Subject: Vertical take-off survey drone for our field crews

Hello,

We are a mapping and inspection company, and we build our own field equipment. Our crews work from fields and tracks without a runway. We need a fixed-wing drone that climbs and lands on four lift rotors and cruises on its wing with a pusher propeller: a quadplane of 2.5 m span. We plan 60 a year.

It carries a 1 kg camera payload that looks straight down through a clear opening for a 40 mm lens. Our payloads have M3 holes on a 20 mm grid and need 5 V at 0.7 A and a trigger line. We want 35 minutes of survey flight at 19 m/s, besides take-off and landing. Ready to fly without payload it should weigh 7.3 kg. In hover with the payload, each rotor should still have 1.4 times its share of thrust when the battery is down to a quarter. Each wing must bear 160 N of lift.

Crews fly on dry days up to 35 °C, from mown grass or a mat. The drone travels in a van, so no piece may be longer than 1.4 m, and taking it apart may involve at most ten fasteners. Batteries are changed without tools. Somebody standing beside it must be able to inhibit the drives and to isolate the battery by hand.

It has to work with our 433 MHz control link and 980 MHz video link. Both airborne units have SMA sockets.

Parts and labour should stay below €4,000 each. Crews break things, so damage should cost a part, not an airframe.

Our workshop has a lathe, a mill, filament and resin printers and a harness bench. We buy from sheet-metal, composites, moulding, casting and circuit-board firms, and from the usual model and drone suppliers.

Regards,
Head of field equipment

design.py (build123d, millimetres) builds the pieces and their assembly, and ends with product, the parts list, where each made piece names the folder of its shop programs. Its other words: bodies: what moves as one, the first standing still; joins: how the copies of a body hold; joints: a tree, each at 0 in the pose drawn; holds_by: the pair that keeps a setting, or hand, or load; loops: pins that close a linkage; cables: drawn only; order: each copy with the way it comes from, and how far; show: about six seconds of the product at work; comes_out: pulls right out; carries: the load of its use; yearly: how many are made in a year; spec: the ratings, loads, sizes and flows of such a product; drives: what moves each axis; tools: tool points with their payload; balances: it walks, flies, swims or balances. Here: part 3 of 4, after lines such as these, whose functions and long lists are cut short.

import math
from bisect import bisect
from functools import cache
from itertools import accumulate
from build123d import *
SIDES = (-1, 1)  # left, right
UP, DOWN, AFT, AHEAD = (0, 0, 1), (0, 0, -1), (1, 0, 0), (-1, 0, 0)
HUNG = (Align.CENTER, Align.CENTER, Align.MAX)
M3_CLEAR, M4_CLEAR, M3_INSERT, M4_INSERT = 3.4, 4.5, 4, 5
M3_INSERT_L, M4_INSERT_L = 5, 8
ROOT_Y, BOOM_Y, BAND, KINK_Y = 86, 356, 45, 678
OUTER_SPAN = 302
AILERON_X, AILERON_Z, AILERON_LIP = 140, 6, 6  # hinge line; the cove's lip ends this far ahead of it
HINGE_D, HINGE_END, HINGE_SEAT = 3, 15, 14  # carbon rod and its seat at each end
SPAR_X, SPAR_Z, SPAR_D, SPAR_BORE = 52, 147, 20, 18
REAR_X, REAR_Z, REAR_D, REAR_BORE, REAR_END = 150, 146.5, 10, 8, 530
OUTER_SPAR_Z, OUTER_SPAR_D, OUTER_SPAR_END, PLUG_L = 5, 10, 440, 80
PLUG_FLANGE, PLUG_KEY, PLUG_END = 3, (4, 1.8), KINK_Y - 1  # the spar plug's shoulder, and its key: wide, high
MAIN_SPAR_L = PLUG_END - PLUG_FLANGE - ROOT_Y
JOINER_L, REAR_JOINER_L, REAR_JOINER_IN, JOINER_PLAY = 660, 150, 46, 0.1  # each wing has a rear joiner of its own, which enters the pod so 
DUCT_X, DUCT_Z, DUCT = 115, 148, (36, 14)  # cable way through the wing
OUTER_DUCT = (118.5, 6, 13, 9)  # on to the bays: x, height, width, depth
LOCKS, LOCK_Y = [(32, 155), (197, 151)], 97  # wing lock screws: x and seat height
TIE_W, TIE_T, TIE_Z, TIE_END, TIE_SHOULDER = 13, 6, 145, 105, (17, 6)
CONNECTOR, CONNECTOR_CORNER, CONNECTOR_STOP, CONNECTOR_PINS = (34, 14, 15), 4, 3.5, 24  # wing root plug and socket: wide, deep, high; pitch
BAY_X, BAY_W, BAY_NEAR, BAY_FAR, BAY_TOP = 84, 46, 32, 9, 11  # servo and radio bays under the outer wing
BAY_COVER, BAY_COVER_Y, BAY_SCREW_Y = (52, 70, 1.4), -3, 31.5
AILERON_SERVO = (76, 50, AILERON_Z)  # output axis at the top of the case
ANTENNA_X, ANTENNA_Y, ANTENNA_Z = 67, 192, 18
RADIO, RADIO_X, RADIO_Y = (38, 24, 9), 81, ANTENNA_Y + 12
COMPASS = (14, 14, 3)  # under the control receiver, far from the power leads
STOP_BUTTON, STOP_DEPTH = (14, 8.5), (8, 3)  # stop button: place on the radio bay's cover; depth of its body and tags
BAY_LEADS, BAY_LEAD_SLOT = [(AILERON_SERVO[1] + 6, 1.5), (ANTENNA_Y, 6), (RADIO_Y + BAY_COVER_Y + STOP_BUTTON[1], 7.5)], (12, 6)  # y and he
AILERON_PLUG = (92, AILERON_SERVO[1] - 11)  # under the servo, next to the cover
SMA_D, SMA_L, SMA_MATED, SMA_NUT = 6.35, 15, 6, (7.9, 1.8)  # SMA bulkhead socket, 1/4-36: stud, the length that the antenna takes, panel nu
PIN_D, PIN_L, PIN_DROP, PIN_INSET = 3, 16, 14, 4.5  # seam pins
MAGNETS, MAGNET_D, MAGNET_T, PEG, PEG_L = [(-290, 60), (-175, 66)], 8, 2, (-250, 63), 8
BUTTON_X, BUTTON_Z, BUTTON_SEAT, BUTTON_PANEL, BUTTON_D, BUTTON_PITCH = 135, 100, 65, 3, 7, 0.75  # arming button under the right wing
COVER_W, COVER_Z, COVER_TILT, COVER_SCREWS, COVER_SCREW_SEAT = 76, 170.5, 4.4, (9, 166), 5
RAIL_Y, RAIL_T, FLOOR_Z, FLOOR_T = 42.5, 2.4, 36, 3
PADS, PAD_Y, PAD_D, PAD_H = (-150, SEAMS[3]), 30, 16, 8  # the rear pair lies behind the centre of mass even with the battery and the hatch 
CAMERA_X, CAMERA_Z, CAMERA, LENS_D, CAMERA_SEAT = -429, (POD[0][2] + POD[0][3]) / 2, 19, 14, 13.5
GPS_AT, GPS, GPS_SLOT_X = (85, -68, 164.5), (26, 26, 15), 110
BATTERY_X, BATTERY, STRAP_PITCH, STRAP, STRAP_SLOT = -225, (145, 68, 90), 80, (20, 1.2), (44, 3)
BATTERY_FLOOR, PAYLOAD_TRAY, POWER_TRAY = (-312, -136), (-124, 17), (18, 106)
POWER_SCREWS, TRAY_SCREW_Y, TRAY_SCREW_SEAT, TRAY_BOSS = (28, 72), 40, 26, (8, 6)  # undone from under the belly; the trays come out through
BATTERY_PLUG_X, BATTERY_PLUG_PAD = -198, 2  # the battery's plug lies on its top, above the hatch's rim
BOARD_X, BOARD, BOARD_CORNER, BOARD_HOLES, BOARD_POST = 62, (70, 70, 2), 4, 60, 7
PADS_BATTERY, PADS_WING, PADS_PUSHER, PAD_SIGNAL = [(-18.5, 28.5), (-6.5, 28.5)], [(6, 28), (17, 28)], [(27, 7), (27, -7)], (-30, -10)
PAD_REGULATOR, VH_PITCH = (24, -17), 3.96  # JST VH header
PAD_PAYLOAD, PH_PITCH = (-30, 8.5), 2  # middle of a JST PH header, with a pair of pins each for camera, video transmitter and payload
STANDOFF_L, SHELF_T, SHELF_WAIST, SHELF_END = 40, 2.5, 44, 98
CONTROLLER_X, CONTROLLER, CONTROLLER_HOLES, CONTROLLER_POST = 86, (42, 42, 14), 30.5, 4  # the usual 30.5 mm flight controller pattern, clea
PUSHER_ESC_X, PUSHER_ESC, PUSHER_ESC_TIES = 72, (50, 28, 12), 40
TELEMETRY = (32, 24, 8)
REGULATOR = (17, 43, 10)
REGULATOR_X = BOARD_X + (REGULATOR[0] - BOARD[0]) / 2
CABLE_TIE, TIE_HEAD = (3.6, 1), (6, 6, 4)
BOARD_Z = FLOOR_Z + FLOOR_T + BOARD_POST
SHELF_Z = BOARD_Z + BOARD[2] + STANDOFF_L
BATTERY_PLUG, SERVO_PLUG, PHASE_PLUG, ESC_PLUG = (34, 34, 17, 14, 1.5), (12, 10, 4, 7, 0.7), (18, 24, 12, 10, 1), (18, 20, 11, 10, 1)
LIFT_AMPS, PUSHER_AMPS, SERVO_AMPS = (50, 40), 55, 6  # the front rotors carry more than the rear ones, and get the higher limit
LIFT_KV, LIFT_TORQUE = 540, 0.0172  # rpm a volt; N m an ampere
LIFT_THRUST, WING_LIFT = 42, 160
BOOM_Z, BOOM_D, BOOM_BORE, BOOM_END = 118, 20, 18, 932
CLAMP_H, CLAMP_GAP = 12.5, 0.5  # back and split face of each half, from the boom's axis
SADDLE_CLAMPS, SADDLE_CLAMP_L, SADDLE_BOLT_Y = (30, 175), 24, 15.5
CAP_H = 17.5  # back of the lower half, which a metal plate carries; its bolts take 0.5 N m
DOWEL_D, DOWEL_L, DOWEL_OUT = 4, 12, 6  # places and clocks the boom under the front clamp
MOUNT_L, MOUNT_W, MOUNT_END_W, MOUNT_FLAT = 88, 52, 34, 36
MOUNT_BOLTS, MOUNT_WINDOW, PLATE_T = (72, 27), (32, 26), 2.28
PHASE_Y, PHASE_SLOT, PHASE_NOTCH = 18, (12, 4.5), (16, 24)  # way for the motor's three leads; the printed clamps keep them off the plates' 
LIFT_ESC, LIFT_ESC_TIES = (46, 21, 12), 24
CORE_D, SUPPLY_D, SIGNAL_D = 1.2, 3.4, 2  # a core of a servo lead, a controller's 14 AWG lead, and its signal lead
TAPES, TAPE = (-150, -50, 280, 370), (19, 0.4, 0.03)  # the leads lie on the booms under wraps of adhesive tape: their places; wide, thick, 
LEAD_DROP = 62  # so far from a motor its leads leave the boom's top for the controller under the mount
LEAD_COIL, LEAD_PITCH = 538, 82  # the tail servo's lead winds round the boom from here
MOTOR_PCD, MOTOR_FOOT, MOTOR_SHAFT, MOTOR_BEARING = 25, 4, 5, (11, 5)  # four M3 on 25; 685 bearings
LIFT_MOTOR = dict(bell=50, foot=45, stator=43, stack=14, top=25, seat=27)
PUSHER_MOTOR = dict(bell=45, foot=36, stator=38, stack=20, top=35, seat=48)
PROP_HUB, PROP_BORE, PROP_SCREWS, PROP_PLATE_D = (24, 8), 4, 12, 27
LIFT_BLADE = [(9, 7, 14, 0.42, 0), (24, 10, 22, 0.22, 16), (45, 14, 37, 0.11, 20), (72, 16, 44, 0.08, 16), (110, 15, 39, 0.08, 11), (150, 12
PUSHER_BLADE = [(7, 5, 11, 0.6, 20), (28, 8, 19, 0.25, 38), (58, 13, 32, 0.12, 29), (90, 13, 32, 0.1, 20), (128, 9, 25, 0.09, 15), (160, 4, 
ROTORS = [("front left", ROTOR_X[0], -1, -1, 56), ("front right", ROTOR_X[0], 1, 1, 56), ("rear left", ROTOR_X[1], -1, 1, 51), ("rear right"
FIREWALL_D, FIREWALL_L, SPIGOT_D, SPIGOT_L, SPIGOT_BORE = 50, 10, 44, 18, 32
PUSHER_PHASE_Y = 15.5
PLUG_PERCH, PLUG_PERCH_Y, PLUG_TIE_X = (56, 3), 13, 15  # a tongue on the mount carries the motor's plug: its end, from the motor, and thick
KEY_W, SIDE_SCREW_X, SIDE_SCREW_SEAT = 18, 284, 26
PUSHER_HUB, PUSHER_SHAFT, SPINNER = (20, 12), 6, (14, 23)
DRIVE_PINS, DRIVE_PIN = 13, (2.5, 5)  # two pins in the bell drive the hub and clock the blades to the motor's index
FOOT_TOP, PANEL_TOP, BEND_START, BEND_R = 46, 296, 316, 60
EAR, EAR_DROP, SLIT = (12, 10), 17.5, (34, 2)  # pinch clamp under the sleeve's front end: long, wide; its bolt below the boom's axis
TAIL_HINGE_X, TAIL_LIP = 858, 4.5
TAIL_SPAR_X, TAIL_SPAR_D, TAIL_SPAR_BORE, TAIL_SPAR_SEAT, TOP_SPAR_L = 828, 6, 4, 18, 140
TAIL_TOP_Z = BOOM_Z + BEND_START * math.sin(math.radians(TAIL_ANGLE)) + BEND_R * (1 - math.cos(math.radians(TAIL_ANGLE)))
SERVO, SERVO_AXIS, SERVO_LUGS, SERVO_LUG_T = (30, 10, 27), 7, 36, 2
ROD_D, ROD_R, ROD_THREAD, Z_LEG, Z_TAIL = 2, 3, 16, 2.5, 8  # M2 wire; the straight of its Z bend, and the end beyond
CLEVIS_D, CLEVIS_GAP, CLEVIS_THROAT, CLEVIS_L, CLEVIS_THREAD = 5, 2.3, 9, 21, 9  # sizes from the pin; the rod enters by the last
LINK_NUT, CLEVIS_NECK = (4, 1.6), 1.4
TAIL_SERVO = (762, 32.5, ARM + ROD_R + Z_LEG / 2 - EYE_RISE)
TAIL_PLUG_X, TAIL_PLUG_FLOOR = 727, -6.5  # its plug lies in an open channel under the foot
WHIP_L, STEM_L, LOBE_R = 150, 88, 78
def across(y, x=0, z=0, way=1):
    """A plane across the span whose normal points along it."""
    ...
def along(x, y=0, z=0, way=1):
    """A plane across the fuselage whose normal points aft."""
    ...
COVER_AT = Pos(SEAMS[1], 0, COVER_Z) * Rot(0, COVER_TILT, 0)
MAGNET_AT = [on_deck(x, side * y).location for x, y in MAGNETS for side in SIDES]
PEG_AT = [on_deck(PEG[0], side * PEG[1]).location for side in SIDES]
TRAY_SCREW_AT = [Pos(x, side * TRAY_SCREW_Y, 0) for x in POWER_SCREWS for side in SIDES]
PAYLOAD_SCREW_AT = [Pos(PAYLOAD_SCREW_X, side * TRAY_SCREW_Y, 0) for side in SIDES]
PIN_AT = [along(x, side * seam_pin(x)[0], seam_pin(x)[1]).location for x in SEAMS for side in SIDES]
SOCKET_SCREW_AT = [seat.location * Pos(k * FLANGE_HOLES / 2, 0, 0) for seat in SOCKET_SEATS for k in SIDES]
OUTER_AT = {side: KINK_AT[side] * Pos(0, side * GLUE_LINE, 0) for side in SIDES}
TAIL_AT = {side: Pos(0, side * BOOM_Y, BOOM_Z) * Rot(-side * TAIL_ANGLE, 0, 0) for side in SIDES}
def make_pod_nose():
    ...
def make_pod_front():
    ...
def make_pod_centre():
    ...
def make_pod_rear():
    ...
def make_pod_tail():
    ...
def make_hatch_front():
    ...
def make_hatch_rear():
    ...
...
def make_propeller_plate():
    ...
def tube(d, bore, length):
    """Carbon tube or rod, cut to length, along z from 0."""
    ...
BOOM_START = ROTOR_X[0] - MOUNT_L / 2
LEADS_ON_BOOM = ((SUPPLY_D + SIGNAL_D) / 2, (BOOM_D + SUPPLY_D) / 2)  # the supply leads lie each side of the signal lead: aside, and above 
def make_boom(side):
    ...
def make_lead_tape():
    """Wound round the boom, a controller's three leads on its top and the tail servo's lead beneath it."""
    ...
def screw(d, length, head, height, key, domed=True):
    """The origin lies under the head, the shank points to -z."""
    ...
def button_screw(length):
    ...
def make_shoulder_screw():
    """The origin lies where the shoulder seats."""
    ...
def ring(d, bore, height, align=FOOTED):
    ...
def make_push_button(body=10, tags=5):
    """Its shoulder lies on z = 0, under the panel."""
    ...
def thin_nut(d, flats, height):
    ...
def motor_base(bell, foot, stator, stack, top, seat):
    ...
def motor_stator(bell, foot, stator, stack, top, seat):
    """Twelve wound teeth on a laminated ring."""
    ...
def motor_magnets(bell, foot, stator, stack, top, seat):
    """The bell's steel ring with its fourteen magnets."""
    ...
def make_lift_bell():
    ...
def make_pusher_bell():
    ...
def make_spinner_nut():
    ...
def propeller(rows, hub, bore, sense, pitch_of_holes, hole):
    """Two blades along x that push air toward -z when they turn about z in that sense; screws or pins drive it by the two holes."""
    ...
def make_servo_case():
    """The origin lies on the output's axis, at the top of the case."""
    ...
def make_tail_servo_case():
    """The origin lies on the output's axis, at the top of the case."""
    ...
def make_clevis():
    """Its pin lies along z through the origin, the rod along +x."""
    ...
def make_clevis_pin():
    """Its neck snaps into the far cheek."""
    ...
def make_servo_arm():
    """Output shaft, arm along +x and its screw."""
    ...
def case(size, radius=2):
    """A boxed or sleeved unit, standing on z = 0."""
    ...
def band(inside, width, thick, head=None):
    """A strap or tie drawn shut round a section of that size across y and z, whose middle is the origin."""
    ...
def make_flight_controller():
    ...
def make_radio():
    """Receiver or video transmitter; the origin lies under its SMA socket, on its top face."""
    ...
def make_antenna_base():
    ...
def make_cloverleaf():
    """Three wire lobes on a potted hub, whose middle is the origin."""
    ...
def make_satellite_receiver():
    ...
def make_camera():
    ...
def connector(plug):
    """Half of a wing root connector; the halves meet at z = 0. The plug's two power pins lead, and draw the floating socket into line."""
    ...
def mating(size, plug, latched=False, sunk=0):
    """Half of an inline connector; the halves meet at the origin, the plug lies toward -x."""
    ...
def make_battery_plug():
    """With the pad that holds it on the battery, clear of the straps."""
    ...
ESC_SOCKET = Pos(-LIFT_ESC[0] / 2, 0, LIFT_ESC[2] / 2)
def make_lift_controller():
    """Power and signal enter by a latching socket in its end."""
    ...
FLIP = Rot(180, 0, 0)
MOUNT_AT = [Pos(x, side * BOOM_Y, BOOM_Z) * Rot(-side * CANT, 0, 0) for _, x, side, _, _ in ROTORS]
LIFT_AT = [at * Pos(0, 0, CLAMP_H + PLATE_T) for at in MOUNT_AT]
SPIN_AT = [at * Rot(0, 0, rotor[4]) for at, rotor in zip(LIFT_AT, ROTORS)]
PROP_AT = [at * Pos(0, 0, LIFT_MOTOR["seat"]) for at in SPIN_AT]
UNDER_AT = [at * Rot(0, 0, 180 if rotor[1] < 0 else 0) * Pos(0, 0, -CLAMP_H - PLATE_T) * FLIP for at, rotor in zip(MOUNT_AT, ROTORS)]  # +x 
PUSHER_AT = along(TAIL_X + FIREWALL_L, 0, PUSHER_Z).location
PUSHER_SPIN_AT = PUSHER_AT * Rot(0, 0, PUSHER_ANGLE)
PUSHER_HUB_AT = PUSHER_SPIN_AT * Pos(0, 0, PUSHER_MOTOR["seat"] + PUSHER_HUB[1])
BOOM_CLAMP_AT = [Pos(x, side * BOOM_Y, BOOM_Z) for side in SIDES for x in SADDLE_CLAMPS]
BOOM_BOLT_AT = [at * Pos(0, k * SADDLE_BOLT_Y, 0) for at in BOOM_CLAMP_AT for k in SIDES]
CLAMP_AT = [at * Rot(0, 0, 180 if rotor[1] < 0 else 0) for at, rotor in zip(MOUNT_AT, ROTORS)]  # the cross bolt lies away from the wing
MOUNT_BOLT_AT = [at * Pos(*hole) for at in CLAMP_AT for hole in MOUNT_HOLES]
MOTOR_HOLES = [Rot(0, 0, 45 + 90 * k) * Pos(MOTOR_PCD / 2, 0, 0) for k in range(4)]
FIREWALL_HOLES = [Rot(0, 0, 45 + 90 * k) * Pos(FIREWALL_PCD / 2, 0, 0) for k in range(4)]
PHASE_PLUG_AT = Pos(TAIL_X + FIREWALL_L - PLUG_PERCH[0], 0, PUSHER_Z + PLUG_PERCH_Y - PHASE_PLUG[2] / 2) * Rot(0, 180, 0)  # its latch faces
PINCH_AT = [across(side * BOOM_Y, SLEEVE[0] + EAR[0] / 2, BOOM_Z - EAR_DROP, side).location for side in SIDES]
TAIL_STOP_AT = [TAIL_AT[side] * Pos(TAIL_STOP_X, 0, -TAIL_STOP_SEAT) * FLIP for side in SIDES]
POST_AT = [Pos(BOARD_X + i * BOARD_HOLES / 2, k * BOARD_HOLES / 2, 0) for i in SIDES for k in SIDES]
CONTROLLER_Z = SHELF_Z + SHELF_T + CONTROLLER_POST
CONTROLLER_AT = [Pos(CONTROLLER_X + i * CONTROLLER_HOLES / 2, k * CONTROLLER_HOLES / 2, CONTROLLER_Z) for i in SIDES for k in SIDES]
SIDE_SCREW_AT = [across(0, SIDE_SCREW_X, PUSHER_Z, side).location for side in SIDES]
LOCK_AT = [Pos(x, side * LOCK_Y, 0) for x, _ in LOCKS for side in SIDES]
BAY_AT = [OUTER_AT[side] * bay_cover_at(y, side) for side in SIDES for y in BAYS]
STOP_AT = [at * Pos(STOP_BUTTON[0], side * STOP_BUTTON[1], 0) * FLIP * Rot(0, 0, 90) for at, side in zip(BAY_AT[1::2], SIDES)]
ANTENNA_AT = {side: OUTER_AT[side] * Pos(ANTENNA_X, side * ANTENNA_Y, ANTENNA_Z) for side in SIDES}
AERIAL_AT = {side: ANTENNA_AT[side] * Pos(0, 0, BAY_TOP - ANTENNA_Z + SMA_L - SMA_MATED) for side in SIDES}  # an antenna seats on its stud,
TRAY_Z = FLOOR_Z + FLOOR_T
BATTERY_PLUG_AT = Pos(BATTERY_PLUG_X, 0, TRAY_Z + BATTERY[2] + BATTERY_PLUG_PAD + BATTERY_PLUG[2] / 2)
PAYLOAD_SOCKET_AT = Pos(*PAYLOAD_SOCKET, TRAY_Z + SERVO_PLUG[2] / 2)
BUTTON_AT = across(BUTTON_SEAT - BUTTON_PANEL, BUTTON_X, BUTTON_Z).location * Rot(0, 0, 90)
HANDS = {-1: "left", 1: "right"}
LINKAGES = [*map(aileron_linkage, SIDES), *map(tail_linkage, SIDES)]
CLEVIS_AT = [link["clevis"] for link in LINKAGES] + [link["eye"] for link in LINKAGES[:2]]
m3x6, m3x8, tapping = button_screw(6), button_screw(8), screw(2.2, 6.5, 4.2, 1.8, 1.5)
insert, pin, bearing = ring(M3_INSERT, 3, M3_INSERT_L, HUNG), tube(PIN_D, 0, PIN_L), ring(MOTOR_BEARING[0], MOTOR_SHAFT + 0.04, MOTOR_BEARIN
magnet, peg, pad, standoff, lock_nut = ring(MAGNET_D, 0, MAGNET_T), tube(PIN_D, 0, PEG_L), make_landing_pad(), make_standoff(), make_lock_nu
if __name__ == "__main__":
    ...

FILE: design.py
    tie, plug, bay_cover, horn = make_wing_tie(), make_spar_plug(), make_bay_cover(), make_horn()
    aileron_rod, tail_rod, clevis, clevis_pin, link_nut = ring(ROD_D, 0, AILERON_ROD_L, HUNG), make_tail_pushrod(), make_clevis(), make_clevis_pin(), thin_nut(ROD_D, *LINK_NUT)
    tail_servo, servo_plug, servo_socket, esc_plug, antenna_nut = make_tail_servo_case(), mating(SERVO_PLUG, True), mating(SERVO_PLUG, False), mating(ESC_PLUG, True, True, (LIFT_ESC[2] - ESC_PLUG[2]) / 2), thin_nut(SMA_D, *SMA_NUT)
    boom_cap, clamp_plate, washer, rear_joiner = make_boom_cap(), make_clamp_plate(), ring(7, 3.2, 0.5), tube(REAR_BORE - JOINER_PLAY, 0, REAR_JOINER_L)
    boom_clamp, motor_clamp, motor_plate, cooling_plate, prop_plate = make_boom_clamp(), make_motor_clamp(), make_motor_plate(), make_cooling_plate(), make_propeller_plate()
    lift_base, lift_stator, lift_magnets, lift_bell = motor_base(**LIFT_MOTOR), motor_stator(**LIFT_MOTOR), motor_magnets(**LIFT_MOTOR), make_lift_bell()
    props = {sense: propeller(LIFT_BLADE, PROP_HUB, PROP_BORE, sense, PROP_SCREWS, 3.2) for sense in SIDES}
    servo, arm, radio, antenna_base = make_servo_case(), make_servo_arm(), make_radio(), make_antenna_base()
    main_spar, rear_spar = tube(SPAR_D, SPAR_BORE, MAIN_SPAR_L), tube(REAR_D, REAR_BORE, REAR_END - ROOT_Y)
    outer_spar, aileron_hinge = tube(OUTER_SPAR_D, OUTER_SPAR_D - 2, OUTER_SPAR_END + PLUG_L), tube(HINGE_D, 0, OUTER_SPAN + 2 * HINGE_END)
    tail_spar, tail_hinge = tube(TAIL_SPAR_D, TAIL_SPAR_BORE, PANEL_TOP - FOOT_TOP + 2 * TAIL_SPAR_SEAT), tube(HINGE_D, 0, PANEL_TOP - FOOT_TOP + 2 * HINGE_END)
    strap, lift_tie = band((BATTERY[1], BATTERY[2] + FLOOR_T), *STRAP), band((LIFT_ESC[1], LIFT_ESC[2] + PLATE_T), *CABLE_TIE, TIE_HEAD)
    lift_esc, wing_socket, wing_plug, pusher_tie = make_lift_controller(), connector(False), connector(True), band((PUSHER_ESC[1], PUSHER_ESC[2] + SHELF_T), *CABLE_TIE, TIE_HEAD)
    dowel, boom_bolt, boom_insert = tube(DOWEL_D, 0, DOWEL_L), screw(4, 40, 7, 4, 3, False), ring(M4_INSERT, 4, M4_INSERT_L, HUNG)
    mount_bolt, prop_screw, front_lock, cover_screw, camera_screw = button_screw(35), button_screw(14), button_screw(12), button_screw(10), screw(2, 6, 3.8, 2, 1.5, False)
    tray_screw, socket_screw, lead_tape = button_screw(16), make_shoulder_screw(), make_lead_tape()
    stop_button, button_nut = make_push_button(*STOP_DEPTH), thin_nut(BUTTON_D, 10, 2)
    assembly = Compound(children=[
        Location() * make_pod_nose(),  # Pod nose-1
        Location() * make_pod_front(),  # Pod front-1
        Location() * make_pod_centre(),  # Pod centre-1
        Location() * make_pod_rear(),  # Pod rear-1
        Location() * make_pod_tail(),  # Pod tail-1
        *[at * Pos(0, 0, -PIN_L / 2) * pin for at in PIN_AT],  # Seam pin
        *[Pos(x, side * PAD_Y, PAD_H) * pad for x in PADS for side in SIDES],  # Landing pad
        Location() * make_hatch_front(),  # Hatch front-1
        Location() * make_hatch_rear(),  # Hatch rear-1
        *[at * Pos(0, 0, z) * magnet for z in (-MAGNET_T, 0) for at in MAGNET_AT],  # Hatch magnet
        *[at * Pos(0, 0, -PEG_L / 2) * peg for at in PEG_AT],  # Hatch peg
        COVER_AT * make_avionics_cover(),  # Avionics cover-1
        *[COVER_AT * Pos(x, 0, 0) * insert for x in COVER_SCREWS],  # Cover insert
        *[COVER_AT * Pos(x, 0, COVER_SCREW_SEAT) * cover_screw for x in COVER_SCREWS],  # Cover screw
        Pos(0, 0, FLOOR_Z) * make_battery_floor(),  # Battery floor-1
        Pos(BATTERY_X, 0, TRAY_Z) * case(BATTERY, 6),  # Battery-1
        *[Pos(BATTERY_X + k * STRAP_PITCH / 2, 0, FLOOR_Z + (BATTERY[2] + FLOOR_T) / 2) * strap for k in SIDES],  # Battery strap
        BATTERY_PLUG_AT * mating(BATTERY_PLUG, False),  # Battery socket-1
        BATTERY_PLUG_AT * make_battery_plug(),  # Battery plug-1
        PAYLOAD_SOCKET_AT * servo_socket,  # Payload socket-1
        Pos(0, 0, FLOOR_Z) * make_payload_tray(),  # Payload tray-1
        *[at * Pos(0, 0, FLOOR_Z) * insert for at in PAYLOAD_SCREW_AT],  # Payload insert
        *[at * Pos(0, 0, TRAY_Z) * m3x8 for at in PAYLOAD_SCREW_AT],  # Payload screw
        Pos(0, 0, FLOOR_Z) * make_power_tray(),  # Power tray-1
        *[at * Pos(0, 0, FLOOR_Z + TRAY_BOSS[1]) * insert for at in TRAY_SCREW_AT],  # Tray insert
        *[at * Pos(0, 0, TRAY_SCREW_SEAT) * FLIP * tray_screw for at in TRAY_SCREW_AT],  # Tray screw
        *[at * Pos(0, 0, BOARD_Z) * insert for at in POST_AT],  # Post insert
        Pos(BOARD_X, 0, BOARD_Z) * make_power_board(),  # Power board-1
        *[at * Pos(0, 0, BOARD_Z + BOARD[2]) * standoff for at in POST_AT],  # Standoff
        Pos(BOARD_X, 0, SHELF_Z) * make_avionics_shelf(),  # Avionics shelf-1
        *[at * Pos(0, 0, SHELF_Z + SHELF_T) * m3x8 for at in POST_AT],  # Shelf screw
        *[at * insert for at in CONTROLLER_AT],  # Shelf insert
        Pos(CONTROLLER_X, 0, CONTROLLER_Z) * make_flight_controller(),  # Flight controller-1
        *[at * Pos(0, 0, 3) * m3x8 for at in CONTROLLER_AT],  # Controller screw
        Pos(BOARD_X + PUSHER_ESC_X, 0, SHELF_Z + SHELF_T) * case(TELEMETRY),  # Telemetry radio-1
        Pos(REGULATOR_X, 0, SHELF_Z) * FLIP * case(REGULATOR),  # Servo regulator-1
        Pos(BOARD_X + PUSHER_ESC_X, 0, SHELF_Z) * FLIP * case(PUSHER_ESC),  # Pusher speed controller-1
        *[Pos(BOARD_X + PUSHER_ESC_X + k * PUSHER_ESC_TIES / 2, 0, SHELF_Z + (SHELF_T - PUSHER_ESC[2]) / 2) * pusher_tie for k in SIDES],  # Pusher controller tie
        BUTTON_AT * make_push_button(),  # Arming button-1
        *[at * stop_button for at in STOP_AT],  # Stop button
        *[at * button_nut for at in (BUTTON_AT * Pos(0, 0, BUTTON_PANEL), *(stop * Pos(0, 0, BAY_COVER[2]) for stop in STOP_AT))],  # Button nut
        Pos(CAMERA_X, 0, CAMERA_Z) * make_camera(),  # Camera-1
        *[across(side * CAMERA_SEAT, CAMERA_X, CAMERA_Z, side).location * camera_screw for side in SIDES],  # Camera screw
        Pos(*GPS_AT) * make_satellite_receiver(),  # Satellite receiver-1
        PUSHER_AT * Rot(0, 180, 0) * make_pusher_mount(),  # Pusher mount-1
        PUSHER_AT * Rot(0, 180, 0) * make_firewall(),  # Firewall-1
        PUSHER_AT * Rot(0, 180, 0) * Pos(0, -PUSHER_PHASE_Y, PLATE_T) * make_firewall_grommet(),  # Firewall grommet-1
        *[PUSHER_AT * hole * Pos(0, 0, -PLATE_T) * insert for hole in FIREWALL_HOLES],  # Firewall insert
        *[PUSHER_AT * hole * m3x8 for hole in FIREWALL_HOLES],  # Firewall screw
        PHASE_PLUG_AT * mating(PHASE_PLUG, True, True),  # Pusher plug-1
        PHASE_PLUG_AT * mating(PHASE_PLUG, False, True),  # Pusher socket-1
        PHASE_PLUG_AT * Pos(-PLUG_TIE_X, 0, -PLUG_PERCH[1] / 2) * band((PHASE_PLUG[1], PHASE_PLUG[2] + PLUG_PERCH[1]), *CABLE_TIE, TIE_HEAD),  # Pusher plug tie-1
        *[at * Pos(0, 0, SPIGOT_D / 2 - 0.2) * insert for at in SIDE_SCREW_AT],  # Mount insert
        *[at * Pos(0, 0, SIDE_SCREW_SEAT) * cover_screw for at in SIDE_SCREW_AT],  # Mount screw
        PUSHER_AT * motor_base(**PUSHER_MOTOR),  # Pusher motor base-1
        PUSHER_AT * motor_stator(**PUSHER_MOTOR),  # Pusher motor stator-1
        *[PUSHER_AT * Pos(0, 0, z) * bearing for z in (1.5, PUSHER_MOTOR["top"] - 9)],  # Pusher motor bearing
        PUSHER_SPIN_AT * motor_magnets(**PUSHER_MOTOR),  # Pusher motor magnet ring-1
        PUSHER_SPIN_AT * make_pusher_bell(),  # Pusher motor bell-1
        *[PUSHER_AT * hole * Pos(0, 0, -PLATE_T) * FLIP * m3x6 for hole in MOTOR_HOLES],  # Pusher motor screw
        PUSHER_HUB_AT * FLIP * propeller(PUSHER_BLADE, PUSHER_HUB, PUSHER_SHAFT, 1, DRIVE_PINS, DRIVE_PIN[0] + 0.1),  # Pusher propeller-1
        PUSHER_HUB_AT * make_spinner_nut(),  # Spinner nut-1
        across(-JOINER_L / 2, SPAR_X, SPAR_Z).location * tube(SPAR_BORE - JOINER_PLAY, SPAR_BORE - 2, JOINER_L),  # Wing joiner-1
        *[across(side * (ROOT_Y - REAR_JOINER_IN), REAR_X, REAR_Z, side).location * rear_joiner for side in SIDES],  # Rear joiner
        *[Pos(x, 0, TIE_Z) * tie for x, _ in LOCKS],  # Wing tie
        *[at * Pos(0, 0, TIE_Z + TIE_T / 2) * insert for at in LOCK_AT],  # Tie insert
        *[at * Pos(0, 0, LOCKS[0][1]) * front_lock for at in LOCK_AT[:2]],  # Front lock screw
        *[at * Pos(0, 0, LOCKS[1][1]) * m3x8 for at in LOCK_AT[2:]],  # Rear lock screw
        *[across(side * ROOT_Y, DUCT_X, DUCT_Z, -side).location * wing_socket for side in SIDES],  # Wing socket
        *[at * insert for at in SOCKET_SCREW_AT],  # Socket insert
        *[at * socket_screw for at in SOCKET_SCREW_AT],  # Socket screw

        *[across(side * ROOT_Y, DUCT_X, DUCT_Z, side).location * wing_plug for side in SIDES],  # Wing plug
        Location() * make_root_panel_left(),  # Root panel left-1
        Location() * make_root_panel_right(),  # Root panel right-1
        Location() * make_saddle_left(),  # Saddle left-1
        Location() * make_saddle_right(),  # Saddle right-1
        Location() * make_mid_panel_left(),  # Mid panel left-1
        Location() * make_mid_panel_right(),  # Mid panel right-1
        OUTER_AT[-1] * make_outer_panel_left(),  # Outer panel left-1
        OUTER_AT[1] * make_outer_panel_right(),  # Outer panel right-1
        OUTER_AT[-1] * make_wing_tip_left(),  # Wing tip left-1
        OUTER_AT[1] * make_wing_tip_right(),  # Wing tip right-1
        OUTER_AT[-1] * make_aileron_left(),  # Aileron left-1
        OUTER_AT[1] * make_aileron_right(),  # Aileron right-1
        *[across(side * ROOT_Y, SPAR_X, SPAR_Z, side).location * main_spar for side in SIDES],  # Main spar
        *[across(side * ROOT_Y, REAR_X, REAR_Z, side).location * rear_spar for side in SIDES],  # Rear spar
        *[across(side * PLUG_END, SPAR_X, SPAR_Z, side).location * Rot(0, 0, 90 - 90 * side) * plug for side in SIDES],  # Spar plug
        *[OUTER_AT[side] * across(-side * PLUG_L, SPAR_X, OUTER_SPAR_Z, side).location * outer_spar for side in SIDES],  # Outer spar
        *[OUTER_AT[side] * across(-side * HINGE_END, AILERON_X, AILERON_Z, side).location * aileron_hinge for side in SIDES],  # Aileron hinge rod
        *[at * bay_cover for at in BAY_AT],  # Bay cover
        *[at * Pos(0, k * BAY_SCREW_Y, -BAY_COVER[2]) * FLIP * tapping for at in BAY_AT for k in SIDES],  # Bay screw
        ANTENNA_AT[-1] * Pos(0, 0, BAY_TOP - ANTENNA_Z) * radio,  # Control receiver-1
        OUTER_AT[-1] * Pos(RADIO_X, -ANTENNA_Y, BAY_TOP - RADIO[2]) * FLIP * case(COMPASS),  # Compass-1
        ANTENNA_AT[1] * Pos(0, 0, BAY_TOP - ANTENNA_Z) * radio,  # Video transmitter-1
        *[ANTENNA_AT[side] * antenna_nut for side in SIDES],  # Antenna nut
        AERIAL_AT[-1] * antenna_base,  # Whip base-1
        AERIAL_AT[-1] * Pos(0, 0, 8) * tube(3, 0, WHIP_L - 10),  # Whip-1
        AERIAL_AT[1] * antenna_base,  # Cloverleaf base-1
        AERIAL_AT[1] * Pos(0, 0, 8) * ring(6, 0, STEM_L - 21),  # Cloverleaf stem-1
        AERIAL_AT[1] * Pos(0, 0, STEM_L + 3) * make_cloverleaf(),  # Cloverleaf head-1
        *[link["servo"] * servo for link in LINKAGES[:2]],  # Servo
        *[link["arm"] * arm for link in LINKAGES[:2]],  # Servo arm
        *[link["servo"] * tail_servo for link in LINKAGES[2:]],  # Tail servo
        *[link["arm"] * arm for link in LINKAGES[2:]],  # Tail servo arm
        *[link["plug"] * servo_plug for link in LINKAGES],  # Servo plug
        *[link["plug"] * servo_socket for link in LINKAGES],  # Servo socket
        *[at * tapping for link in LINKAGES for at in link["screws"]],  # Servo screw
        *[link["horn"] * horn for link in LINKAGES],  # Horn
        *[link["eye"] * along(CLEVIS_FLOOR, way=-1).location * aileron_rod for link in LINKAGES[:2]],  # Aileron pushrod
        *[link["eye"] * tail_rod for link in LINKAGES[2:]],  # Tail pushrod
        *[at * clevis for at in CLEVIS_AT],  # Clevis
        *[at * clevis_pin for at in CLEVIS_AT],  # Clevis pin
        *[at * along(CLEVIS_L).location * link_nut for at in CLEVIS_AT],  # Clevis nut
        Pos(0, -BOOM_Y, BOOM_Z) * make_boom(-1),  # Boom left-1
        Pos(0, BOOM_Y, BOOM_Z) * make_boom(1),  # Boom right-1
        *[Pos(x, side * BOOM_Y, BOOM_Z) * lead_tape for side in SIDES for x in TAPES],  # Lead tape
        *[at * Pos(0, 0, CLAMP_H - DOWEL_OUT) * dowel for at in BOOM_CLAMP_AT[::2]],  # Boom dowel
        *[at * FLIP * boom_clamp for at in BOOM_CLAMP_AT],  # Boom clamp
        *[at * boom_cap for at in BOOM_CLAMP_AT],  # Boom cap
        *[at * Pos(0, 0, CLAMP_H) * FLIP * boom_insert for at in BOOM_BOLT_AT],  # Saddle insert
        *[at * Pos(0, 0, -CAP_H - PLATE_T) * clamp_plate for at in BOOM_CLAMP_AT],  # Clamp plate
        *[at * Pos(0, 0, -CAP_H - PLATE_T) * FLIP * boom_bolt for at in BOOM_BOLT_AT],  # Clamp bolt
        *[at * half * motor_clamp for half in (FLIP, Location()) for at in CLAMP_AT],  # Motor clamp
        *[at * Pos(0, 0, CLAMP_H) * motor_plate for at in CLAMP_AT],  # Motor plate
        *[at * Pos(0, 0, -CLAMP_H - PLATE_T) * cooling_plate for at in CLAMP_AT],  # Cooling plate
        *[at * Pos(0, 0, CLAMP_H + PLATE_T) * mount_bolt for at in MOUNT_BOLT_AT],  # Mount bolt
        *[at * Pos(0, 0, -CLAMP_H - PLATE_T) * FLIP * lock_nut for at in MOUNT_BOLT_AT],  # Mount nut
        *[at * lift_esc for at in UNDER_AT],  # Lift speed controller
        *[at * ESC_SOCKET * esc_plug for at in UNDER_AT],  # Controller plug
        *[at * Pos(k * LIFT_ESC_TIES / 2, 0, (LIFT_ESC[2] - PLATE_T) / 2) * lift_tie for at in UNDER_AT for k in SIDES],  # Lift controller tie
        *[at * lift_base for at in LIFT_AT],  # Lift motor base
        *[at * lift_stator for at in LIFT_AT],  # Lift motor stator
        *[at * Pos(0, 0, z) * bearing for at in LIFT_AT for z in (1.5, LIFT_MOTOR["top"] - 9)],  # Lift motor bearing
        *[at * lift_magnets for at in SPIN_AT],  # Lift motor magnet ring
        *[at * lift_bell for at in SPIN_AT],  # Lift motor bell
        *[at * hole * Pos(0, 0, -PLATE_T) * FLIP * m3x6 for at in LIFT_AT for hole in MOTOR_HOLES],  # Lift motor screw
        *[at * props[-1] for at, rotor in zip(PROP_AT, ROTORS) if rotor[3] < 0],  # Clockwise propeller
        *[at * props[1] for at, rotor in zip(PROP_AT, ROTORS) if rotor[3] > 0],  # Anticlockwise propeller
        *[at * Pos(0, 0, PROP_HUB[1]) * prop_plate for at in PROP_AT],  # Propeller plate
        *[at * Pos(k * PROP_SCREWS / 2, 0, PROP_HUB[1] + PLATE_T) * prop_screw for at in PROP_AT for k in SIDES],  # Propeller screw
        TAIL_AT[-1] * make_tail_foot_left(),  # Tail foot left-1
        TAIL_AT[1] * make_tail_foot_right(),  # Tail foot right-1
        *[at * way * Pos(0, 0, EAR[1] / 2) * washer for way in (Location(), FLIP) for at in PINCH_AT],  # Pinch washer
        *[at * Pos(0, 0, EAR[1] / 2 + 0.5) * tray_screw for at in PINCH_AT],  # Pinch bolt
        *[at * FLIP * Pos(0, 0, EAR[1] / 2 + 0.5) * lock_nut for at in PINCH_AT],  # Pinch nut
        *[at * insert for at in TAIL_STOP_AT],  # Tail stop insert
        *[at * m3x8 for at in TAIL_STOP_AT],  # Tail stop screw
        TAIL_AT[-1] * make_tail_panel_left(),  # Tail panel left-1
        TAIL_AT[1] * make_tail_panel_right(),  # Tail panel right-1
        TAIL_AT[-1] * make_ruddervator_left(),  # Ruddervator left-1
        TAIL_AT[1] * make_ruddervator_right(),  # Ruddervator right-1
        Pos(0, 0, TAIL_TOP_Z) * make_tail_top_left(),  # Tail top left-1
        Pos(0, 0, TAIL_TOP_Z) * make_tail_top_right(),  # Tail top right-1
        *[TAIL_AT[side] * across(-side * (FOOT_TOP - TAIL_SPAR_SEAT), TAIL_SPAR_X, 0, -side).location * tail_spar for side in SIDES],  # Tail spar
        *[TAIL_AT[side] * across(-side * (FOOT_TOP - HINGE_END), TAIL_HINGE_X, 0, -side).location * tail_hinge for side in SIDES],  # Tail hinge rod
        across(-TOP_SPAR_L / 2, TAIL_SPAR_X, TAIL_TOP_Z).location * tube(TAIL_SPAR_D, TAIL_SPAR_BORE, TOP_SPAR_L),  # Top spar-1
    ])


# Wiring

def spot(at, x=0, y=0, z=0):
    return tuple((at * Pos(x, y, z)).position)


def rounded_way(d, corners):
    """Points and directions of a cable that follows these corners in bends of 3.3 diameters."""
    points = [Vector(*corner) for corner in corners]
    ways = [(b - a).normalized() for a, b in zip(points, points[1:])]
    through = [(points[0], ways[0])]
    for corner, a, b in zip(points[1:], ways, ways[1:]):
        reach = max(3.3 * d * math.tan(math.radians(a.get_angle(b)) / 2), 4)
        through += [(corner - a * reach, a), (corner + b * reach, b)]
    return [*through, (points[-1], ways[-1])]


def cable(d, colour, *corners, then=(), beside=0):
    """Where it lies beside a thicker lead, it bends as that one does."""
    return {"d": d, "finish": f"{colour} rubber", "through": [["airframe", [round(v, 2) for v in at], [round(v, 3) for v in way]] for at, way in [*rounded_way(max(d, beside), corners), *then]]}


def three_cores(corners, asides, then=()):
    """Signal, plus and minus side by side; asides: the way in which the cores lie apart at each corner."""
    return [cable(CORE_D, colour, *(Vector(at) + Vector(aside) * k * CORE_D for at, aside in zip(corners, asides)), then=[(at + aside * k * CORE_D, way) for at, way, aside in then])
            for k, colour in ((-1, "orange"), (0, "red"), (1, "brown"))]


def pod_cables():
    board, bus, over = BOARD_Z + BOARD[2], CONTROLLER_Z + CONTROLLER[2] - 4, CONTROLLER_Z + CONTROLLER[2] + 9.5
    front, rear = CONTROLLER_X - CONTROLLER[0] / 2 + 4, CONTROLLER_X + CONTROLLER[0] / 2 - 4
    esc_front, esc_rear, esc_z = BOARD_X + PUSHER_ESC_X - PUSHER_ESC[0] / 2, BOARD_X + PUSHER_ESC_X + PUSHER_ESC[0] / 2, SHELF_Z - PUSHER_ESC[2] / 2
    socket, phase_z, plug_z, pack = ROOT_Y - CONNECTOR[1], spot(PHASE_PLUG_AT)[2], spot(BATTERY_PLUG_AT)[2], BATTERY_X - BATTERY[0] / 2
    out = []
    for colour, y, way, (pad_x, pad_y) in zip(("red", "black"), (-8.5, 8.5), ([(-50, -8.5, plug_z)], [(-70, 8.5, plug_z), (10, 46, 128)]), PADS_BATTERY):
        out.append(cable(8, colour, (pack, y, plug_z - 54), (pack - 28, y, plug_z - 54), (pack - 28, y, plug_z), (BATTERY_PLUG_X - BATTERY_PLUG[0], y, plug_z)))
        out.append(cable(8, colour, (BATTERY_PLUG_X + BATTERY_PLUG[0], y, plug_z), *way, (BOARD_X + pad_x, pad_y, 120), (BOARD_X + pad_x, pad_y, board)))
    (pad_x, pad_y), feed, outlet, level = PAD_REGULATOR, REGULATOR_X + REGULATOR[0] / 2, REGULATOR_X - REGULATOR[0] / 2, SHELF_Z - REGULATOR[2] / 2
    for k, colour in enumerate(("red", "black")):
        x, z = BOARD_X + pad_x + k * VH_PITCH, level - 1.5 + 3 * k
        out.append(cable(1.8, colour, (x, pad_y, board), (x, pad_y, z), (feed, pad_y, z)))
    for side in SIDES:  # each wing socket draws 40 out of the pod on these loops
        for colour, (pad_x, pad_y), pin in zip(("red", "black"), PADS_WING, (DUCT_X + k * CONNECTOR_PINS / 2 for k in SIDES)):
            x = BOARD_X + pad_x
            out.append(cable(5, colour, (x, side * pad_y, board), (x, side * pad_y, 68), (x, side * 62, 92), (pin, side * 16, 122), (pin, side * 22, DUCT_Z), (pin, side * socket, DUCT_Z)))
        out.append(cable(4, "grey", (rear, side * 6, bus), (rear, side * 6, over), (rear + 44, side * 6, over), (rear + 44, side * 6, DUCT_Z), (DUCT_X, side * 14, DUCT_Z), (DUCT_X, side * socket, DUCT_Z)))
        out.append(cable(2.5, "orange", (outlet, side * 4, level), (outlet - 9, side * 4, level), (outlet - 9, side * 4, 130), (DUCT_X - 20, side * 4, 130), (DUCT_X - 6, side * 10, DUCT_Z + 3), (DUCT_X - 6, side * socket, DUCT_Z + 3)))
    for colour, (pad_x, pad_y) in zip(("red", "black"), PADS_PUSHER):
        out.append(cable(4, colour, (BOARD_X + pad_x, pad_y, board), (BOARD_X + pad_x, pad_y, esc_z), (esc_front, pad_y, esc_z)))
    for d, colour, y in ((3, "black", -4), (3, "black", -0.9), (3, "black", 2.2), (1.6, "white", 4.6)):  # three phases and the index sensor; the loop lets the mount come out
        fold = (esc_z + phase_z) / 2
        out.append(cable(d, colour, (esc_rear, y, esc_z), (esc_rear + 46, y, esc_z), (esc_rear + 46, y, fold), (esc_rear + 12, y, fold), (esc_rear + 12, y, phase_z), spot(PHASE_PLUG_AT, PHASE_PLUG[0], y)))
        out.append(cable(d, colour, spot(PHASE_PLUG_AT, -PHASE_PLUG[0], y), spot(PHASE_PLUG_AT, -PHASE_PLUG[0] - 12, y), spot(PUSHER_AT, y, -PUSHER_PHASE_Y, -FIREWALL_L), spot(PUSHER_AT, y, -PUSHER_PHASE_Y, MOTOR_FOOT + 2)))
    (pad_x, pad_y), (x, y, z) = PAD_SIGNAL, spot(PAYLOAD_SOCKET_AT, SERVO_PLUG[0])
    header, camera, video, payload = BOARD_X + PAD_PAYLOAD[0], *(PAD_PAYLOAD[1] + k * 2 * PH_PITCH for k in (-1, 0, 1))
    low, near = CAMERA_Z - 4, POWER_TRAY[0]
    return out + [
        # Two-core leads from the payload's converter
        cable(2, "red", (header, camera, board), (header, camera, low), (near, camera - 8, low), (near, -54, low), (BATTERY_FLOOR[0], -48, low), (CAMERA_X + 70, 0, low), (CAMERA_X + CAMERA / 2, 0, low)),
        cable(2, "red", (header, video, board), (header, video, low + 4), (near, video, low + 4), (near, video, 126), (DUCT_X - 20, video, 126), (DUCT_X - 6, 12, DUCT_Z - 2), (DUCT_X - 6, socket, DUCT_Z - 2)),
        cable(2, "red", (header, payload, board), (header, payload, low - 6), (near, payload, low - 6), (near, -50, low - 6), (x + 40, y + 2, z), (x, y + 2, z)),
        cable(3, "grey", (BOARD_X + pad_x, pad_y, board), (BOARD_X + pad_x, pad_y, board + 20), (CONTROLLER_X - 4, -3, esc_z - 6), (CONTROLLER_X - 4, -3, CONTROLLER_Z)),
        cable(2, "white", (CONTROLLER_X + 6, 0, CONTROLLER_Z), (CONTROLLER_X + 6, 0, esc_z), (esc_front, 0, esc_z)),
        cable(2, "grey", (rear + 4, 0, CONTROLLER_Z + 2), (BOARD_X + PUSHER_ESC_X - TELEMETRY[0] / 2, 0, CONTROLLER_Z + 2)),
        cable(2, "black", (GPS_AT[0] + GPS[0] / 2, GPS_AT[1], GPS_AT[2] + 5), (GPS_SLOT_X + 1.5, GPS_AT[1], GPS_AT[2] + 5), (GPS_SLOT_X + 1.5, GPS_AT[1], DUCT_Z + 3.5), (GPS_SLOT_X + 1.5, -26, DUCT_Z + 3.5), (rear, -10, over), (rear, -10, bus)),
        cable(3, "yellow", (front, -2, bus), (front, -2, over), (26, -22, over), (10, -54, CAMERA_Z), (BATTERY_FLOOR[0], -48, CAMERA_Z), (CAMERA_X + 70, 0, CAMERA_Z), (CAMERA_X + CAMERA / 2, 0, CAMERA_Z)),
        cable(2.5, "grey", (front, -8, bus), (front, -8, over - 3), (30, -30, over - 3), (14, -60, z + 16), (x + 40, y - 2, z), (x, y - 2, z)),
        *(cable(CORE_D, colour, spot(BUTTON_AT, -step, 0, -15), (BUTTON_X, 30, BUTTON_Z + step), (BUTTON_X - 10, 10, over - 4 + step), (rear - step, 10, over - 4 + step), (rear - step, 10, bus)) for step, colour in ((-2, "red"), (2, "black"))),
    ]


def tail_lead(side):
    """From behind the rear motor mount round the boom to the socket under the tail foot."""
    coil, tail = [], LINKAGES[2 + (side > 0)]
    for k in range(13):
        turn, radius = math.pi + k * math.pi / 4, BOOM_D / 2 + CORE_D + (2 if k < 2 else 0)
        out = Vector(0, -side * math.sin(turn), math.cos(turn))
        way = (Vector(LEAD_PITCH / (2 * math.pi), 0, 0) + Vector(side * radius, 0, 0).cross(out)).normalized()
        coil.append((Vector(LEAD_COIL + LEAD_PITCH * k / 8, side * BOOM_Y, BOOM_Z) + out * radius, way, way.cross(out) * side))
    return [*coil, (Vector(spot(tail["plug"], SERVO_PLUG[0])), Vector(AFT), Vector(tail["span"]))]


def wing_cables(side):
    start, outer, out = side * (ROOT_Y + CONNECTOR[1]), OUTER_AT[side], []
    (apart, top), under, low = LEADS_ON_BOOM, -(BOOM_D + CORE_D) / 2, -CLAMP_H - PLATE_T - LIFT_ESC[2] / 2
    by_boom = lambda x, outward, z: (x, side * (BOOM_Y + outward), BOOM_Z + z)
    for mount, clamp, way in zip(MOUNT_AT[side > 0::2], SADDLE_CLAMPS, SIDES):
        x = DUCT_X + way * 9.5
        # Plus, signal and minus come down beside the boom, pass inboard of its clamp, lie along its top and part round it to the plug
        for d, k, drop, flank, level in ((SUPPLY_D, 1, LEAD_DROP, 12.6, low), (SIGNAL_D, 0, LEAD_DROP - 6, 12, low + 3), (SUPPLY_D, -1, LEAD_DROP, -12.6, low)):
            step = k * apart
            out.append(cable(d, "black", (x, start, DUCT_Z + step), by_boom(x, step - 14.2, DUCT_Z + step - BOOM_Z), by_boom(x, step - 14.2, 3),
                             by_boom(clamp - way * 18, step - 27.2, 7), by_boom(clamp + way * (15 - k), step - 27.2, top), by_boom(clamp + way * (52 - k), step, top), by_boom(spot(mount)[0] - way * (drop + 18), step, top),
                             spot(mount, -way * drop, side * flank, 9.5), spot(mount, -way * drop, side * flank, level), spot(mount, -way * (LIFT_ESC[0] / 2 + ESC_PLUG[0]), side * 2 * step, level), beside=SUPPLY_D))
        for x in (-3, 0, 3):
            y = -side * (PHASE_Y + 0.7)
            out.append(cable(2.4, "black", spot(mount, x, -side * LIFT_ESC[1] / 2, low), spot(mount, x, y, low), spot(mount, x, y, CLAMP_H + PLATE_T + MOTOR_FOOT + 1)))
    x, y, tail, belly = DUCT_X + 6, side * BOOM_Y, LINKAGES[2 + (side > 0)], low - LIFT_ESC[2] / 2 - CABLE_TIE[1] - CORE_D / 2
    (duct, high, _, _), (servo_y, servo_z), (radio_y, radio_z), (stop_y, _) = OUTER_DUCT, *BAY_LEADS
    (plug_x, plug_y), plug_z, back = AILERON_PLUG, AILERON_SERVO[2] - (SERVO[1] + SERVO_PLUG[2]) / 2, AILERON_SERVO[1] - SERVO[2]
    return out + [
        *three_cores([(x, start, DUCT_Z), by_boom(x, -12, DUCT_Z - BOOM_Z), by_boom(x, -12, under), *(by_boom(clamp + k * 16, -24.2, under) for k in SIDES), by_boom(clamp + 52, 0, under), by_boom(TAPES[-1] + 15, 0, under),
                      spot(mount, -LEAD_DROP + 4, 2, belly), spot(mount, -MOUNT_L / 2, 6.5, belly), spot(mount, MOUNT_L / 2 - 8, 6.5, belly), by_boom(LEAD_COIL - 12, -8, -16)],
                     [(0, 0, 1), (0, side, 1)] + [(0, side, 0)] * 9, tail_lead(side)),
        *three_cores([spot(tail["plug"], -SERVO_PLUG[0]), spot(tail["plug"], TAIL_PLUG_X - TAIL_SERVO[0] + SERVO_AXIS)], [tail["span"]] * 2),
        *three_cores([(DUCT_X - 2.5, start, DUCT_Z - 2), (DUCT_X - 2.5, y + side * BAND, DUCT_Z - 2), spot(outer, duct - 2.5, -side * 20, high), spot(outer, duct - 2.5, side * 8, high), spot(outer, duct - 2.5, side * (servo_y + 1), servo_z + 1),
                      spot(outer, plug_x, side * (servo_y + 1), plug_z), spot(outer, plug_x, side * (plug_y + SERVO_PLUG[0]), plug_z)], [(1, 0, 0)] * 4 + [(1, side, 0), (-1, side, 0), (-1, 0, 0)]),
        *three_cores([spot(outer, plug_x, side * s, z) for s, z in ((back, plug_z + 8.4), (back - 4.1, plug_z + 8.4), (back - 4.1, plug_z), (plug_y - SERVO_PLUG[0], plug_z))], [(1, 0, 0)] * 4),
        *three_cores([(DUCT_X + 2.5, start, DUCT_Z - 2), (DUCT_X + 2.5, y + side * BAND, DUCT_Z - 2), spot(outer, duct + 2.5, -side * 20, high), spot(outer, duct + 2.5, side * radio_y, radio_z),
                      spot(outer, RADIO_X + RADIO[0] / 2, side * radio_y, radio_z)], [(1, 0, 0)] * 3 + [(1, side, 0), (0, side, 0)]),
        # Two cores above the others, to the stop button's tags
        *(cable(CORE_D, colour, (DUCT_X + k, start, DUCT_Z + 2.5), (DUCT_X + k, y + side * BAND, DUCT_Z + 2.5), spot(outer, duct + k, -side * 20, high + 2.6), spot(outer, duct + k, side * (stop_y + 2 * k), high + 2.6),
                spot(STOP_AT[side > 0], -2 * side * k, -0.3, -STOP_DEPTH[0] - STOP_DEPTH[1] / 2)) for k, colour in ((-1, "white"), (1, "grey"))),
    ]


def low_way(side, end):
    """Runs under a wing's other leads, from its plug into the radio's bay, where it ends at x = end."""
    outer, x, z = OUTER_AT[side], OUTER_DUCT[0] + 0.5, OUTER_DUCT[1] - 2.1
    return [(DUCT_X, side * (ROOT_Y + CONNECTOR[1]), DUCT_Z - 4), (DUCT_X, side * (BOOM_Y + BAND), DUCT_Z - 4), spot(outer, x, -side * 20, z), *(spot(outer, at, side * ANTENNA_Y, z) for at in (x, end))]


def compass_lead():
    """Dips beneath the receiver in the left wing."""
    low = BAY_TOP - RADIO[2] - 1
    return cable(1.6, "grey", *low_way(-1, BAY_X + BAY_W / 2 + 0.5), then=[(Vector(spot(OUTER_AT[-1], RADIO_X + size[0] / 2, -ANTENNA_Y, low)), Vector(-1, 0, 0)) for size in (RADIO, COMPASS)])


def video_control_lead():
    """One core in the right wing, by which the flight controller sets the video transmitter's power"""
    return cable(CORE_D, "white", *low_way(1, RADIO_X + RADIO[0] / 2))


# Pieces

PALE, GREY, BLACK, WHITE = "#cfd1d6 plastic", "#7e808a plastic", "#1c1c1e plastic", "white plastic"
CARBON = "#232427 plastic"


def copies(name, *numbers):
    return [f"{name}-{n}" for n in numbers]


def made(material, finish, *names):
    return {name: {"folder": name.lower().replace(" ", "_"), "material": material, "finish": finish} for name in names}


def standard(size, *names, finish=None):
    return {name: {"bought": size, **({"finish": finish} if finish else {})} for name in names}


def bought(sold_as, material, finish, grams, *threads):
    return {"bought": sold_as, "material": material, "finish": finish, "grams": grams, **({"threads": list(threads)} if threads else {})}


def carbon(d, bore, length, note=""):
    kind = f"roll-wrapped carbon tube {d:g} x {bore:g}" if bore else f"pultruded carbon rod {d:g}"
    return bought(f"{kind}, cut to {length:g}{note}", "carbon fibre", CARBON, round(0.00155 * math.pi / 4 * (d * d - bore * bore) * length, 1))


def thread(d, pitch, start, end, male=False):
    return {"male": male, "d": d, "pitch": pitch, "from": list(start), "to": list(end)}


def motor_pieces(name, sold_as, grams, *bell_threads):
    feet = [thread(3, 0.5, spot(hole), spot(hole, z=MOTOR_FOOT)) for hole in MOTOR_HOLES]
    return {f"{name} base": bought(sold_as, "aluminium 7075", "black anodised", grams[0], *feet), f"{name} stator": bought(sold_as, "copper on silicon steel", "copper", grams[1]),
            f"{name} bearing": bought(sold_as, "bearing steel", "steel", 1.8), f"{name} magnet ring": bought(sold_as, "steel with neodymium magnets", "blackened steel", grams[2]),
            f"{name} bell": bought(sold_as, "aluminium 7075, steel shaft", "aluminium", grams[3], *bell_threads)}


def handed(*names):
    return [f"{name} {hand}" for name in names for hand in HANDS.values()]


SERVO_NAME = "slim wing servo 30 x 10 x 27, metal gears, 6 V 1.5 A, 0.6 N m"
TAIL_SERVO_NAME, CLEVIS_NAME, SERVO_CONNECTOR = "mini servo 29 x 13 x 28, metal gears, 6 V 1.5 A, 0.6 N m", "nylon clevis M2 with a 2 mm snap-in steel pin", "keyed three-pin servo connector, 3 A"
LIFT_ESC_NAME = f"brushless speed controller 60 A, 25.2 V, limit set to {LIFT_AMPS[0]} A in front and {LIFT_AMPS[1]} A at the rear, with a latching input socket"
ESC_CONNECTOR = "keyed latching plug, 2 power contacts of 4 mm, 60 A, and 2 signal contacts"
PHASE_CONNECTOR = "keyed latching motor connector, 3 power contacts of 4 mm, 60 A, and 3 signal contacts"
WHIP_NAME, CLOVERLEAF_NAME = "whip antenna 433 MHz, SMA", "cloverleaf antenna 980 MHz, SMA"
WING_CONNECTOR, BATTERY_CONNECTOR = "keyed blind-mating wing connector with a floating flanged socket, 2 power contacts 90 A and 14 signal contacts", "keyed anti-spark battery connector with 10 mm contacts, 180 A, 300 A peak"
SMA_STUD, SMA_SLEEVE = thread(SMA_D, 0.706, (0, 0, 0), (0, 0, SMA_L), True), thread(SMA_D, 0.706, (0, 0, 0), (0, 0, SMA_MATED))
LIFT_SEAT, PUSHER_SEAT = LIFT_MOTOR["seat"], PUSHER_MOTOR["seat"]
PIECES = {
    **made("ASA", PALE, "Pod nose", "Pod front", "Pod centre", "Pod rear", "Pod tail", "Avionics cover", "Bay cover", *handed("Root panel", "Mid panel", "Outer panel", "Wing tip", "Aileron", "Tail panel", "Ruddervator", "Tail top")),
    **made("ASA", GREY, "Hatch front", "Hatch rear"),
    **made("PETG", GREY, *handed("Saddle", "Tail foot"), "Boom clamp", "Boom cap", "Wing tie", "Spar plug", "Battery floor", "Payload tray", "Power tray"),
    **made("ASA", BLACK, "Pusher mount", "Firewall grommet", "Avionics shelf", "Motor clamp"),
    **made("PETG", WHITE, "Horn"),
    **made("aluminium 6061-T6", "black anodised", "Motor plate", "Cooling plate", "Clamp plate", "Firewall"),
    **made("aluminium 6061-T6", "aluminium", "Propeller plate"),
    "Tail pushrod": {**made("stainless steel 304", "steel", "Tail pushrod")["Tail pushrod"], "threads": [thread(ROD_D, 0.4, (TAIL_ROD_L - ROD_THREAD, 0, -ROD_R - Z_LEG / 2), (TAIL_ROD_L, 0, -ROD_R - Z_LEG / 2), True)]},
    **standard(f"ROD M2x{AILERON_ROD_L}", "Aileron pushrod"),
    **standard("ISO4032 M2", "Clevis nut"),
    **made("FR4", "green", "Power board"),
    **standard("INSERT M3x5", "Cover insert", "Tray insert", "Post insert", "Shelf insert", "Mount insert", "Tie insert", "Payload insert", "Firewall insert", "Tail stop insert", "Socket insert"),
    **standard("INSERT M4x8", "Saddle insert"),
    **standard("ISO7380 M3x6", "Lift motor screw", "Pusher motor screw", finish="blackened steel"),
    **standard("ISO7380 M3x8", "Shelf screw", "Controller screw", "Firewall screw", "Rear lock screw", "Payload screw", "Tail stop screw", finish="blackened steel"),
    **standard("ISO7380 M3x10", "Cover screw", "Mount screw", finish="blackened steel"),
    **standard("ISO7380 M3x12", "Front lock screw", finish="blackened steel"),
    **standard("ISO7380 M3x14", "Propeller screw", finish="blackened steel"),
    **standard("ISO7380 M3x16", "Tray screw", "Pinch bolt", finish="blackened steel"),
    **standard("ISO7380 M3x35", "Mount bolt", finish="blackened steel"),
    **standard("ISO4762 M2x6", "Camera screw", finish="blackened steel"),
    **standard("ISO4762 M4x40", "Clamp bolt", finish="blackened steel"),
    **standard("ISO7089 M3", "Pinch washer"),
    **standard("ISO10511 M3", "Mount nut", "Pinch nut"),
    **standard("TAPPING 2.2x6.5", "Bay screw", "Servo screw"),
    **standard("MAGNET 8x2", "Hatch magnet"),
    **standard("FOOT 16x8", "Landing pad"),
    **standard("ISO2338 4x12", "Boom dowel"),
    "Arming button": bought("miniature push button for a 7 mm hole, momentary, 0.5 A", "pa6", "red plastic", 2, thread(BUTTON_D, BUTTON_PITCH, (0, 0, 0), (0, 0, 7), True)),
    "Stop button": bought("low push button for a 7 mm hole, momentary, normally open, 0.5 A", "pa6", "red plastic", 1.5, thread(BUTTON_D, BUTTON_PITCH, (0, 0, 0), (0, 0, 7), True)),
    "Button nut": bought("panel nut M7 x 0.75, 10 across flats", "brass", "nickel", 0.7, thread(BUTTON_D, BUTTON_PITCH, (0, 0, 0), (0, 0, 2))),
    "Antenna nut": bought("thin panel nut 1/4-36, hexagon 7.9, 1.8 thick, brass", "brass", "brass", 0.4, thread(SMA_D, 0.706, (0, 0, 0), (0, 0, SMA_NUT[1]))),
    "Standoff": bought("male-female hexagon standoff M3 x 40 + 6, 5.5 across flats, aluminium", "aluminium", "black anodised", 2.8, thread(3, 0.5, (0, 0, 0), (0, 0, -6), True), thread(3, 0.5, (0, 0, STANDOFF_L), (0, 0, STANDOFF_L - 7))),
    "Seam pin": carbon(PIN_D, 0, PIN_L), "Hatch peg": carbon(PIN_D, 0, PEG_L),
    "Wing joiner": carbon(SPAR_BORE - JOINER_PLAY, SPAR_BORE - 2, JOINER_L), "Rear joiner": carbon(REAR_BORE - JOINER_PLAY, 0, REAR_JOINER_L),
    "Main spar": carbon(SPAR_D, SPAR_BORE, MAIN_SPAR_L), "Rear spar": carbon(REAR_D, REAR_BORE, REAR_END - ROOT_Y), "Outer spar": carbon(OUTER_SPAR_D, OUTER_SPAR_D - 2, OUTER_SPAR_END + PLUG_L),
    "Aileron hinge rod": carbon(HINGE_D, 0, OUTER_SPAN + 2 * HINGE_END), "Tail hinge rod": carbon(HINGE_D, 0, PANEL_TOP - FOOT_TOP + 2 * HINGE_END),
    "Tail spar": carbon(TAIL_SPAR_D, TAIL_SPAR_BORE, PANEL_TOP - FOOT_TOP + 2 * TAIL_SPAR_SEAT), "Top spar": carbon(TAIL_SPAR_D, TAIL_SPAR_BORE, TOP_SPAR_L),
    **{f"Boom {hand}": carbon(BOOM_D, BOOM_BORE, BOOM_END - BOOM_START, f", drilled {hand}-handed") for hand in HANDS.values()},

    **motor_pieces("Lift motor", f"brushless outrunner motor 4314, {LIFT_KV} KV, 25.2 V 36 A, 51 A peak, {LIFT_THRUST} N with a 16 inch propeller at 17.5 V", (20, 93, 48, 16), *(thread(3, 0.5, (k * PROP_SCREWS / 2, 0, LIFT_SEAT), (k * PROP_SCREWS / 2, 0, LIFT_SEAT - 5)) for k in SIDES)),
    **motor_pieces("Pusher motor", f"brushless outrunner motor 3820, 500 KV, 25.2 V {PUSHER_AMPS} A, Hall index sensor, two drive pins, left-hand thread", (22, 104, 56, 28), thread(PUSHER_SHAFT, 1, (0, 0, PUSHER_SEAT + 8), (0, 0, PUSHER_SEAT + PUSHER_HUB[1] + 10), True)),
    "Clockwise propeller": bought("carbon propeller 16 x 5.5 inch, clockwise", "carbon fibre", "#3a3b40 plastic", 28),
    "Anticlockwise propeller": bought("carbon propeller 16 x 5.5 inch, anticlockwise", "carbon fibre", "#3a3b40 plastic", 28),
    "Pusher propeller": bought(f"propeller 14 x 8.5 inch, electric, with two holes for drive pins {DRIVE_PINS} apart", "pa6, glass-filled", "#9a9c9a plastic", 34),
    "Spinner nut": bought("spinner nut M6, left-hand thread", "aluminium", "aluminium", 6, thread(PUSHER_SHAFT, 1, (0, 0, 0), (0, 0, 12))),
    "Lift speed controller": bought(LIFT_ESC_NAME, "circuit board in a sleeve", BLACK, 26), "Controller plug": bought(ESC_CONNECTOR, "pa6", BLACK, 6),
    "Pusher speed controller": bought(f"brushless speed controller 60 A, 25.2 V, limit set to {PUSHER_AMPS} A, parks the propeller by its index at zero throttle or a lost signal, aluminium cover", "aluminium", "black anodised", 52),
    "Lift controller tie": {**bought("heat-resistant cable tie 3.6 x 100", "pa6", BLACK, 0.4), "flexible": True},
    "Pusher controller tie": {**bought("heat-resistant cable tie 3.6 x 150", "pa6", BLACK, 0.5), "flexible": True},
    "Pusher plug tie": {**bought("heat-resistant cable tie 3.6 x 120", "pa6", BLACK, 0.4), "flexible": True},
    "Lead tape": {**bought("self-adhesive black PVC tape 19 wide, three turns", "pvc", BLACK, 0.7), "flexible": True},
    "Servo": bought(SERVO_NAME, "aluminium", BLACK, 22), "Servo arm": bought(SERVO_NAME, "pom on a steel shaft", WHITE, 1.5),
    "Tail servo": bought(TAIL_SERVO_NAME, "aluminium", BLACK, 23), "Tail servo arm": bought(TAIL_SERVO_NAME, "pom on a steel shaft", WHITE, 1.5),
    "Clevis": bought(CLEVIS_NAME, "pa6", WHITE, 0.4, thread(ROD_D, 0.4, (CLEVIS_L, 0, 0), (CLEVIS_THROAT + 1, 0, 0))), "Clevis pin": bought(CLEVIS_NAME, "stainless steel", "steel", 0.15),
    "Servo plug": bought(SERVO_CONNECTOR, "pa6", BLACK, 0.5), "Servo socket": bought(SERVO_CONNECTOR, "pa6", BLACK, 0.5), "Payload socket": bought("keyed three-pin socket for 5 V 0.8 A and a trigger", "pa6", BLACK, 0.5),
